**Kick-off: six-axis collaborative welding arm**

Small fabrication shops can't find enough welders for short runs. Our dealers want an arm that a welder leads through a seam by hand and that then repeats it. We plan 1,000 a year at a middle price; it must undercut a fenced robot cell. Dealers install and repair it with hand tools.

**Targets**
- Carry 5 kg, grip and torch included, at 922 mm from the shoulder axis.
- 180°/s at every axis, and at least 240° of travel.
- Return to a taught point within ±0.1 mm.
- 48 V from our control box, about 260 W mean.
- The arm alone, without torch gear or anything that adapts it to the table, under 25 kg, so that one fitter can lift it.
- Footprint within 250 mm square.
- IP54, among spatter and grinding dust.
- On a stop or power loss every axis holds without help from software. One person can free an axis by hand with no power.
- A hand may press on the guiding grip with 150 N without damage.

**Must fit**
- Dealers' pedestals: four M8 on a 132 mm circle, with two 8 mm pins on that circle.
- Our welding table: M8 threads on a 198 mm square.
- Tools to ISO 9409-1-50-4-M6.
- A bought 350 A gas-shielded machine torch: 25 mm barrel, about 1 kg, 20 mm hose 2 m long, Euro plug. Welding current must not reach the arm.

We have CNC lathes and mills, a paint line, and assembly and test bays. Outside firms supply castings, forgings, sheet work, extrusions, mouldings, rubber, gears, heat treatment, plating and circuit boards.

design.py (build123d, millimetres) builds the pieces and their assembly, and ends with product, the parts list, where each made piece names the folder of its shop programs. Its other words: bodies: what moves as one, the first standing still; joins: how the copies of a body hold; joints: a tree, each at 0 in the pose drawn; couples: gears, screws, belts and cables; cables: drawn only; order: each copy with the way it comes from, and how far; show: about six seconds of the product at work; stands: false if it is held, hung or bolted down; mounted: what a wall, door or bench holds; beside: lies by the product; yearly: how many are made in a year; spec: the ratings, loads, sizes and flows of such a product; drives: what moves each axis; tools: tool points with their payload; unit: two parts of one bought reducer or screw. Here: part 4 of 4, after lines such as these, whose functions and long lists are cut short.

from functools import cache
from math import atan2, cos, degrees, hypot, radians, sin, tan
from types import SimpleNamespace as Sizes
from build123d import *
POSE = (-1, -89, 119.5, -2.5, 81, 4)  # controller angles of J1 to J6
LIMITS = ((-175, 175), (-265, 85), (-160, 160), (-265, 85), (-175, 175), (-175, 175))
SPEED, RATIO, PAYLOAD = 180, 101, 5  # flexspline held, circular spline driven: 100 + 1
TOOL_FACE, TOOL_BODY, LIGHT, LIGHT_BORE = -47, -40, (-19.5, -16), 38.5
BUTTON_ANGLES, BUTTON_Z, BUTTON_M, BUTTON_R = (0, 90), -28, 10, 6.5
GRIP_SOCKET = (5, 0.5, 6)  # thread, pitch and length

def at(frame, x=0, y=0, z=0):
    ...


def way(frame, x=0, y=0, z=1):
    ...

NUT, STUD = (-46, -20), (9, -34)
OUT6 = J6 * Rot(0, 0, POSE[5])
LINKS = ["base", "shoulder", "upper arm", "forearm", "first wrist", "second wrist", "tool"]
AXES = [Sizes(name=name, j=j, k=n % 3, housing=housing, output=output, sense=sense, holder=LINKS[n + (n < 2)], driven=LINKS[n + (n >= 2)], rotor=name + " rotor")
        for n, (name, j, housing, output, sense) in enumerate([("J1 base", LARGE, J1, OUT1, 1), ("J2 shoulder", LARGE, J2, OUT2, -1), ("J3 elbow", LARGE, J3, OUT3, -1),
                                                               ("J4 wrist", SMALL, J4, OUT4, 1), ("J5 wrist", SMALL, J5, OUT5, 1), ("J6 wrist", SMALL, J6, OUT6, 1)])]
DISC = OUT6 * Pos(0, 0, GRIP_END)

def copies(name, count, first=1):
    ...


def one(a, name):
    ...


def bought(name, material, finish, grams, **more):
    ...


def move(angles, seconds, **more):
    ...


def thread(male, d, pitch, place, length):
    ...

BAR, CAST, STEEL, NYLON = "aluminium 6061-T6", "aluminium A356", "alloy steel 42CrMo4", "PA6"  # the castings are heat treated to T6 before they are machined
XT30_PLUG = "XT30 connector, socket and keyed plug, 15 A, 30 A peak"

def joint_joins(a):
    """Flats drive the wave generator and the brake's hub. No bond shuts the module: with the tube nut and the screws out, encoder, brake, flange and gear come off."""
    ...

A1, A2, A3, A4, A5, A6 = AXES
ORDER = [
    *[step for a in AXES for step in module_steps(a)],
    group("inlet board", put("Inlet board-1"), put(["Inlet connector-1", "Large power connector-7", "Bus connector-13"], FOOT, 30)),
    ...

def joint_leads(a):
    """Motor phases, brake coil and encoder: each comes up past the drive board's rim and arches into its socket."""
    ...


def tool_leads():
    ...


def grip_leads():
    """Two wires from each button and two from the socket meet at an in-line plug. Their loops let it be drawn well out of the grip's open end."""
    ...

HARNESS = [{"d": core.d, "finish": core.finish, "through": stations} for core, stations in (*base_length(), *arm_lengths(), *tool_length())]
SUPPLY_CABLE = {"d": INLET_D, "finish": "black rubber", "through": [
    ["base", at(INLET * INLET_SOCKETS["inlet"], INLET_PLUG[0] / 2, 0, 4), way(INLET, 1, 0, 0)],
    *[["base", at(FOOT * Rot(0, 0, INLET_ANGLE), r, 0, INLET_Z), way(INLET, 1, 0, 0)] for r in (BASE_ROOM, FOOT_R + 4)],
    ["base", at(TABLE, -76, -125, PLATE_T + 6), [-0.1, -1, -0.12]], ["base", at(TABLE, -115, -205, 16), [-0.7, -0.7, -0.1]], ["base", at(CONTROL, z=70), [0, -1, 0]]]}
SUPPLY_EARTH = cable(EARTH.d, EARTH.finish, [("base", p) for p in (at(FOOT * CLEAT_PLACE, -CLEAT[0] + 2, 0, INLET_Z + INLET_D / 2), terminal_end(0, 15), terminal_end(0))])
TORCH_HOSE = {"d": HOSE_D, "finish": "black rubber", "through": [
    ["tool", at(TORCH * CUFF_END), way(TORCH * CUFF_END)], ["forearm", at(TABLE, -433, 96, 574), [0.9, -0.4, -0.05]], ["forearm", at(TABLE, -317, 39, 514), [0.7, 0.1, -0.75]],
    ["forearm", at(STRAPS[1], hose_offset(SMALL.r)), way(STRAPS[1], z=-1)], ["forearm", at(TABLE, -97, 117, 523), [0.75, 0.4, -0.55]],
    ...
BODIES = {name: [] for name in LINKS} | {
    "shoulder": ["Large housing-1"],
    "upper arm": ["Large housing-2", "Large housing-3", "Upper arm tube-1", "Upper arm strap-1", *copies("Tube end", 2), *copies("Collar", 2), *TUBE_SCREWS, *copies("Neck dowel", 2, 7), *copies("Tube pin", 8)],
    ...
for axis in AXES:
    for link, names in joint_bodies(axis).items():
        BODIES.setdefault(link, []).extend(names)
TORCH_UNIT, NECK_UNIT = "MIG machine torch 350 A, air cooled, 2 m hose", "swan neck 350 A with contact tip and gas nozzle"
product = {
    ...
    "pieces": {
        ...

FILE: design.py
        "Inlet connector": bought("Mini-Fit connector, 8 pins, socket and keyed plug, 26 A", NYLON, "white plastic", 7),
        "Small feed connector": bought(XT30_PLUG, NYLON, "yellow plastic", 2),
        "Bus connector": bought("JST PH connector, 5 pins, socket and keyed plug, 2 A", NYLON, "white plastic", 0.8),
        "Two-pin connector": bought("JST GH connector, 2 pins, socket and keyed plug", NYLON, "white plastic", 0.3),
        "Signal connector": bought("JST SH connector, 8 pins, socket and keyed plug", NYLON, "white plastic", 0.3),
        "Tool connector": bought("JST PH connector, 5 pins, side-entry socket and keyed plug, 2 A", NYLON, "white plastic", 0.8),
        "Socket connector": bought("JST GH connector, 10 pins, socket and keyed plug of 4.2 x 5.7 section, 2 A on paired pins", NYLON, "white plastic", 0.8),
        "Control box plug": bought("round plug to the control box, 48 V 25 A, two 24 V lines, earth and bus", "zinc", "black plastic", 110),
        "Button": bought("sealed push button M10, 24 V, with lead and plug", "stainless steel 304", "stainless steel", 5, threads=[thread(True, BUTTON_M, 1, Pos(), 10)]),
        "Tool socket": bought("M8 panel socket, 8 pins, 24 V 1.5 A, with angled plug", NYLON, "black plastic", 6, threads=[thread(True, BUTTON_M, 1, Pos(), 10)]),
        "Grip socket": bought("M5 panel socket, 4 pins, with flying leads and angled plug", NYLON, "black plastic", 4, threads=[thread(True, *GRIP_SOCKET[:2], Pos(), GRIP_SOCKET[2])]),
        "Torch body": bought(TORCH_UNIT, "brass C360", "#2a2a2c plastic", 330, threads=[thread(True, 2 * STUD[0], 1.5, Pos(0, 0, NUT[1]), NUT[1] - STUD[1])]),
        "Torch housing": bought(TORCH_UNIT, "PA6-GF30", "#c0282e plastic", 210), "Hose sleeve": bought(TORCH_UNIT, NYLON, "black plastic", 60),
        "Torch screw": bought(TORCH_UNIT, "stainless steel 304", "stainless steel", 3), "Torch key": bought(TORCH_UNIT, NYLON, "black plastic", 0.6),
        "Torch ferrule": bought(TORCH_UNIT, "brass C360", "brass", 5),
        "Swan neck": bought(NECK_UNIT, "copper", "#2a2a2c plastic", 340, threads=[thread(False, 2 * STUD[0], 1.5, Pos(0, 0, NUT[1]), NUT[1] - STUD[1] + 3)]),
        "Nozzle insulator": bought(NECK_UNIT, "phenolic laminate", "#b08d4a plastic", 10), "Gas nozzle": bought(NECK_UNIT, "copper", "chrome", 90),
        "Feeder plug": bought("Euro torch connector plug", NYLON, "black plastic", 280),
        "Upper arm strap": bought("hook-and-loop strap 20 x 450 with buckle", "fabric", "black fabric", 9),
        "Forearm strap": bought("hook-and-loop strap 20 x 400 with buckle", "fabric", "black fabric", 8)},
    "bodies": BODIES,
    "joins": [*[join for a in AXES for join in joint_joins(a)],
              *[[pin, "Adapter plate-1", "press"] for pin in copies("Base dowel", 2)], ["Grip dowel-1", "Grip-1", "press"],
              *[[pin, "Torch clamp-1", "press"] for pin in copies("Block dowel", 2)], *[[f"Neck dowel-{k + 7}", f"Tube end-{k + 1}", "press"] for k in range(2)],
              *[[pin, "Upper arm tube-1", "press"] for pin in copies("Tube pin", 8)], *[[pin, "Forearm tube-1", "press"] for pin in copies("Tube pin", 4, 9)],
              *[[end, "Upper arm tube-1", "glue"] for end in copies("Tube end", 2)], *[[collar, "Upper arm tube-1", "press"] for collar in copies("Collar", 2)],
              ["Forearm tube-1", "Elbow-1", "glue"], ["Forearm housing-1", "Forearm tube-1", "glue"],
              ["Light ring-1", "Tool neck-1", "glue"],  # clear elastic sealant, which also fills the windows behind the ring
              *[[c, "Inlet board-1", "solder"] for c in ("Inlet connector-1", "Large power connector-7", "Bus connector-13")], *[[post, "Base cover-1", "press"] for post in copies("Inlet standoff", 6)],
              *[[c, "Tool board-1", "solder"] for c in ("Tool connector-1", *copies("Two-pin connector", 2, 7), "Socket connector-1", *copies("Board spacer", 3))],
              ["Cable tie-1", "Tool board-1", "tie"], ["Connector clip-1", "Grip-1", "glue"], *[[plug, "Connector clip-1", "snap"] for plug in copies("Grip connector", 2)],
              ["Torch body-1", "Torch clamp-1", "clamp"], ["Upper arm strap-1", "Upper arm tube-1", "tie"], ["Forearm strap-1", "Forearm tube-1", "tie"]],
    "joints": [*[{"name": a.name, "type": "hinge", "on": on, "moves": moves, "at": at(a.housing), "axis": way(a.housing, z=a.sense), "range": [low - angle, high - angle]}
                 for a, on, moves, (low, high), angle in zip(AXES, LINKS, LINKS[1:], LIMITS, POSE)],
               *[{"name": a.rotor, "type": "hinge", "on": a.holder, "moves": a.rotor, "at": at(a.housing, z=a.j.front), "axis": way(a.housing, z=a.sense)} for a in AXES]],
    "couples": [{"follows": a.rotor, "drive": a.name, "ratio": -RATIO if a in (A1, A2) else RATIO, "between": [one(a, "wave generator"), one(a, "flexspline" if a in (A1, A2) else "circular spline")], "unit": True} for a in AXES],
    # J1 to J3 are rated by their motor: 1.8 N m x 101 x 0.7, less 1 N m for the seals. The gear bears a mean of 140 N m; its nominal 87 N m is for life at 2000 rpm.
    # The payload includes grip and torch. At 922 mm it asks 110 N m of J2, whose brake holds 202; at a mean 30 degrees a second the gear then lasts 19,000 hours.
    # J4 to J6 are rated by their gear. 5 kg ask 9.7 N m of J4 with their centre 25 mm off the flange, and 12.6 at 100 mm, the limit: that gear bears a mean of 14.
    # Peak is the drive's current limit, under the gears' 204 and 36 N m.
    "drives": [{"joint": a.name, "by": [one(a, "stator"), one(a, "rotor")], "rated": a.j.rated, "peak": a.j.peak, "speed": SPEED, "brake": True} for a in AXES],
    "tools": [{"on": "Tool flange-1", "at": at(OUT6, z=TOOL_FACE), "payload_kg": PAYLOAD}],
    # 48 V, 6 A mean and 13 A peak (the controller's limit): control box, supply cable, 15 A fuse on the inlet board, then red and black AWG 16 cores from drive board to drive board.
    # The wrist takes 3 A rated and 8.5 A with all three axes at peak; each of its boards is fed by a 15 A XT30, and a 7 A fuse behind this guards its 10 A VH plugs. J6's onward socket has a blank plug.
    # 24 V stop line, 1.4 A: the control box's safety relay, 2 A fuse on the inlet board, grey five-core lead. It alone feeds the six brake coils and enables the six gate drivers.
    # 24 V tool line, 1.6 A: control box, 2 A fuse on the inlet board, grey lead, tool board; there an electronic fuse with a 30 ms soft start gives the tool socket 1.5 A, and both outputs limit their own current.
    # Returns: motors, brakes and drive boards use the black core alone. The grey lead's return serves only the tool board, passes the drive boards untouched, and meets the black core on the inlet board.
    # 5 V 0.3 A and 3.3 V 0.2 A: made on each drive board and on the tool board for processor, bus transceiver and encoder.
    # The stop button is on the control box's pendant. The motors brake first; 0.4 s later at most the safety relay opens the stop line and the 48 V contactors,
    # so that the bridges are off and the springs close the brakes whatever a processor or a brake transistor does.
    # Without any power, one person frees a joint: four screws take its cap off, and the brake is open for as long as its plunger is held down. The arm must be held meanwhile.
    # Returned energy, 50 J and 350 W at most, goes to the control box's chopper and resistor, which lie on the arm's side of the contactors and hold the rail under 54 V.
    # No mains enter the arm. Earth: the supply cable's green core to a screw in the base; from a second screw a green wire runs to every housing and to the tool neck.
    # In each housing both lugs lie on a bare boss, under a toothed washer and a screw that holds nothing else. Threads and seats are masked, and the cross pins bridge the bonded tubes. The returns are kept off the frame.
    # The harness is of fine-stranded torsion cores, which lie loose in the tubes and untwisted with each joint in the middle of its range.
    # From grip to grip 480 mm or more are free at every joint, so 175 degrees twist them by some 360 degrees a metre.
    # Each motor: three blue PTFE wires, AWG 16 or 22, from its board's bridge, which has a thermistor. J1 to J3: 11 A rated, limited to 15 A. J4 to J6: 1.2 A at the rated and 3.3 A at the peak torque; bridge and plug bear the motor's 7.5 A.
    # Each brake: yellow two-core lead, between the stop line and the board's switch. Each encoder head: white round eight-core lead to the board's serial input.
    # CAN bus: a pair in the grey lead. Buttons: two-core leads to inputs of the tool board; those of the grip pass in-line plugs, its socket and the tool socket.
    # Welding current, wire and gas: the hose from the feeder plug to the torch, which the laminate lug insulates from the arm.
    # It is 2 m long, and the furthest pose needs 1.8 m with its bends. The feeder's plug stands 27 mm outside the shoulder's sweep.
    "cables": [SUPPLY_CABLE, TORCH_HOSE, SUPPLY_EARTH, *HARNESS, *[c for a in AXES for c in joint_leads(a)], *tool_leads(), *grip_leads()],
    "order": ORDER,
    "show": [{"light": True, "seconds": 0.3},
             *[move(angles, 0.9, steady=True) for angles in ((15.9, -3, 3.3, 1.9, -13.9, -8), (31.6, -2.2, 3.3, 5.9, -27.1, -17.7))],
             move((50, -20, -30, 45, -30, -88), 1.2), move((-20, 15, -60, 45, 20, 88), 1.8), move((0, -7, -16.5, 23.5, 0, 0), 1), move((0, 0, 0, 0, 0, 0), 0.5)],
    "stands": False,
    "mounted": ["Adapter plate-1", *copies("Table screw", 4), "Feeder plug-1"],  # the table holds the plate by its screws, and the wire feeder its plug
    "beside": ["Control box plug-1"],
    # Mass: 20.6 kg for the arm, and an estimated 13 kg for plate, grip, bracket, torch and plugs.
    "spec": {"grams": 33600, "volts": 48, "watts": 260, "ip": 54, "mates": [["Tool flange-1", "PCD 50"], ["Base-1", "PCD 132"]],
             "loads": [{"on": "Grip-1", "newtons": 150, "way": [0, 0, -1], "at": at(DISC)}]},  # a hand that leads the arm
}
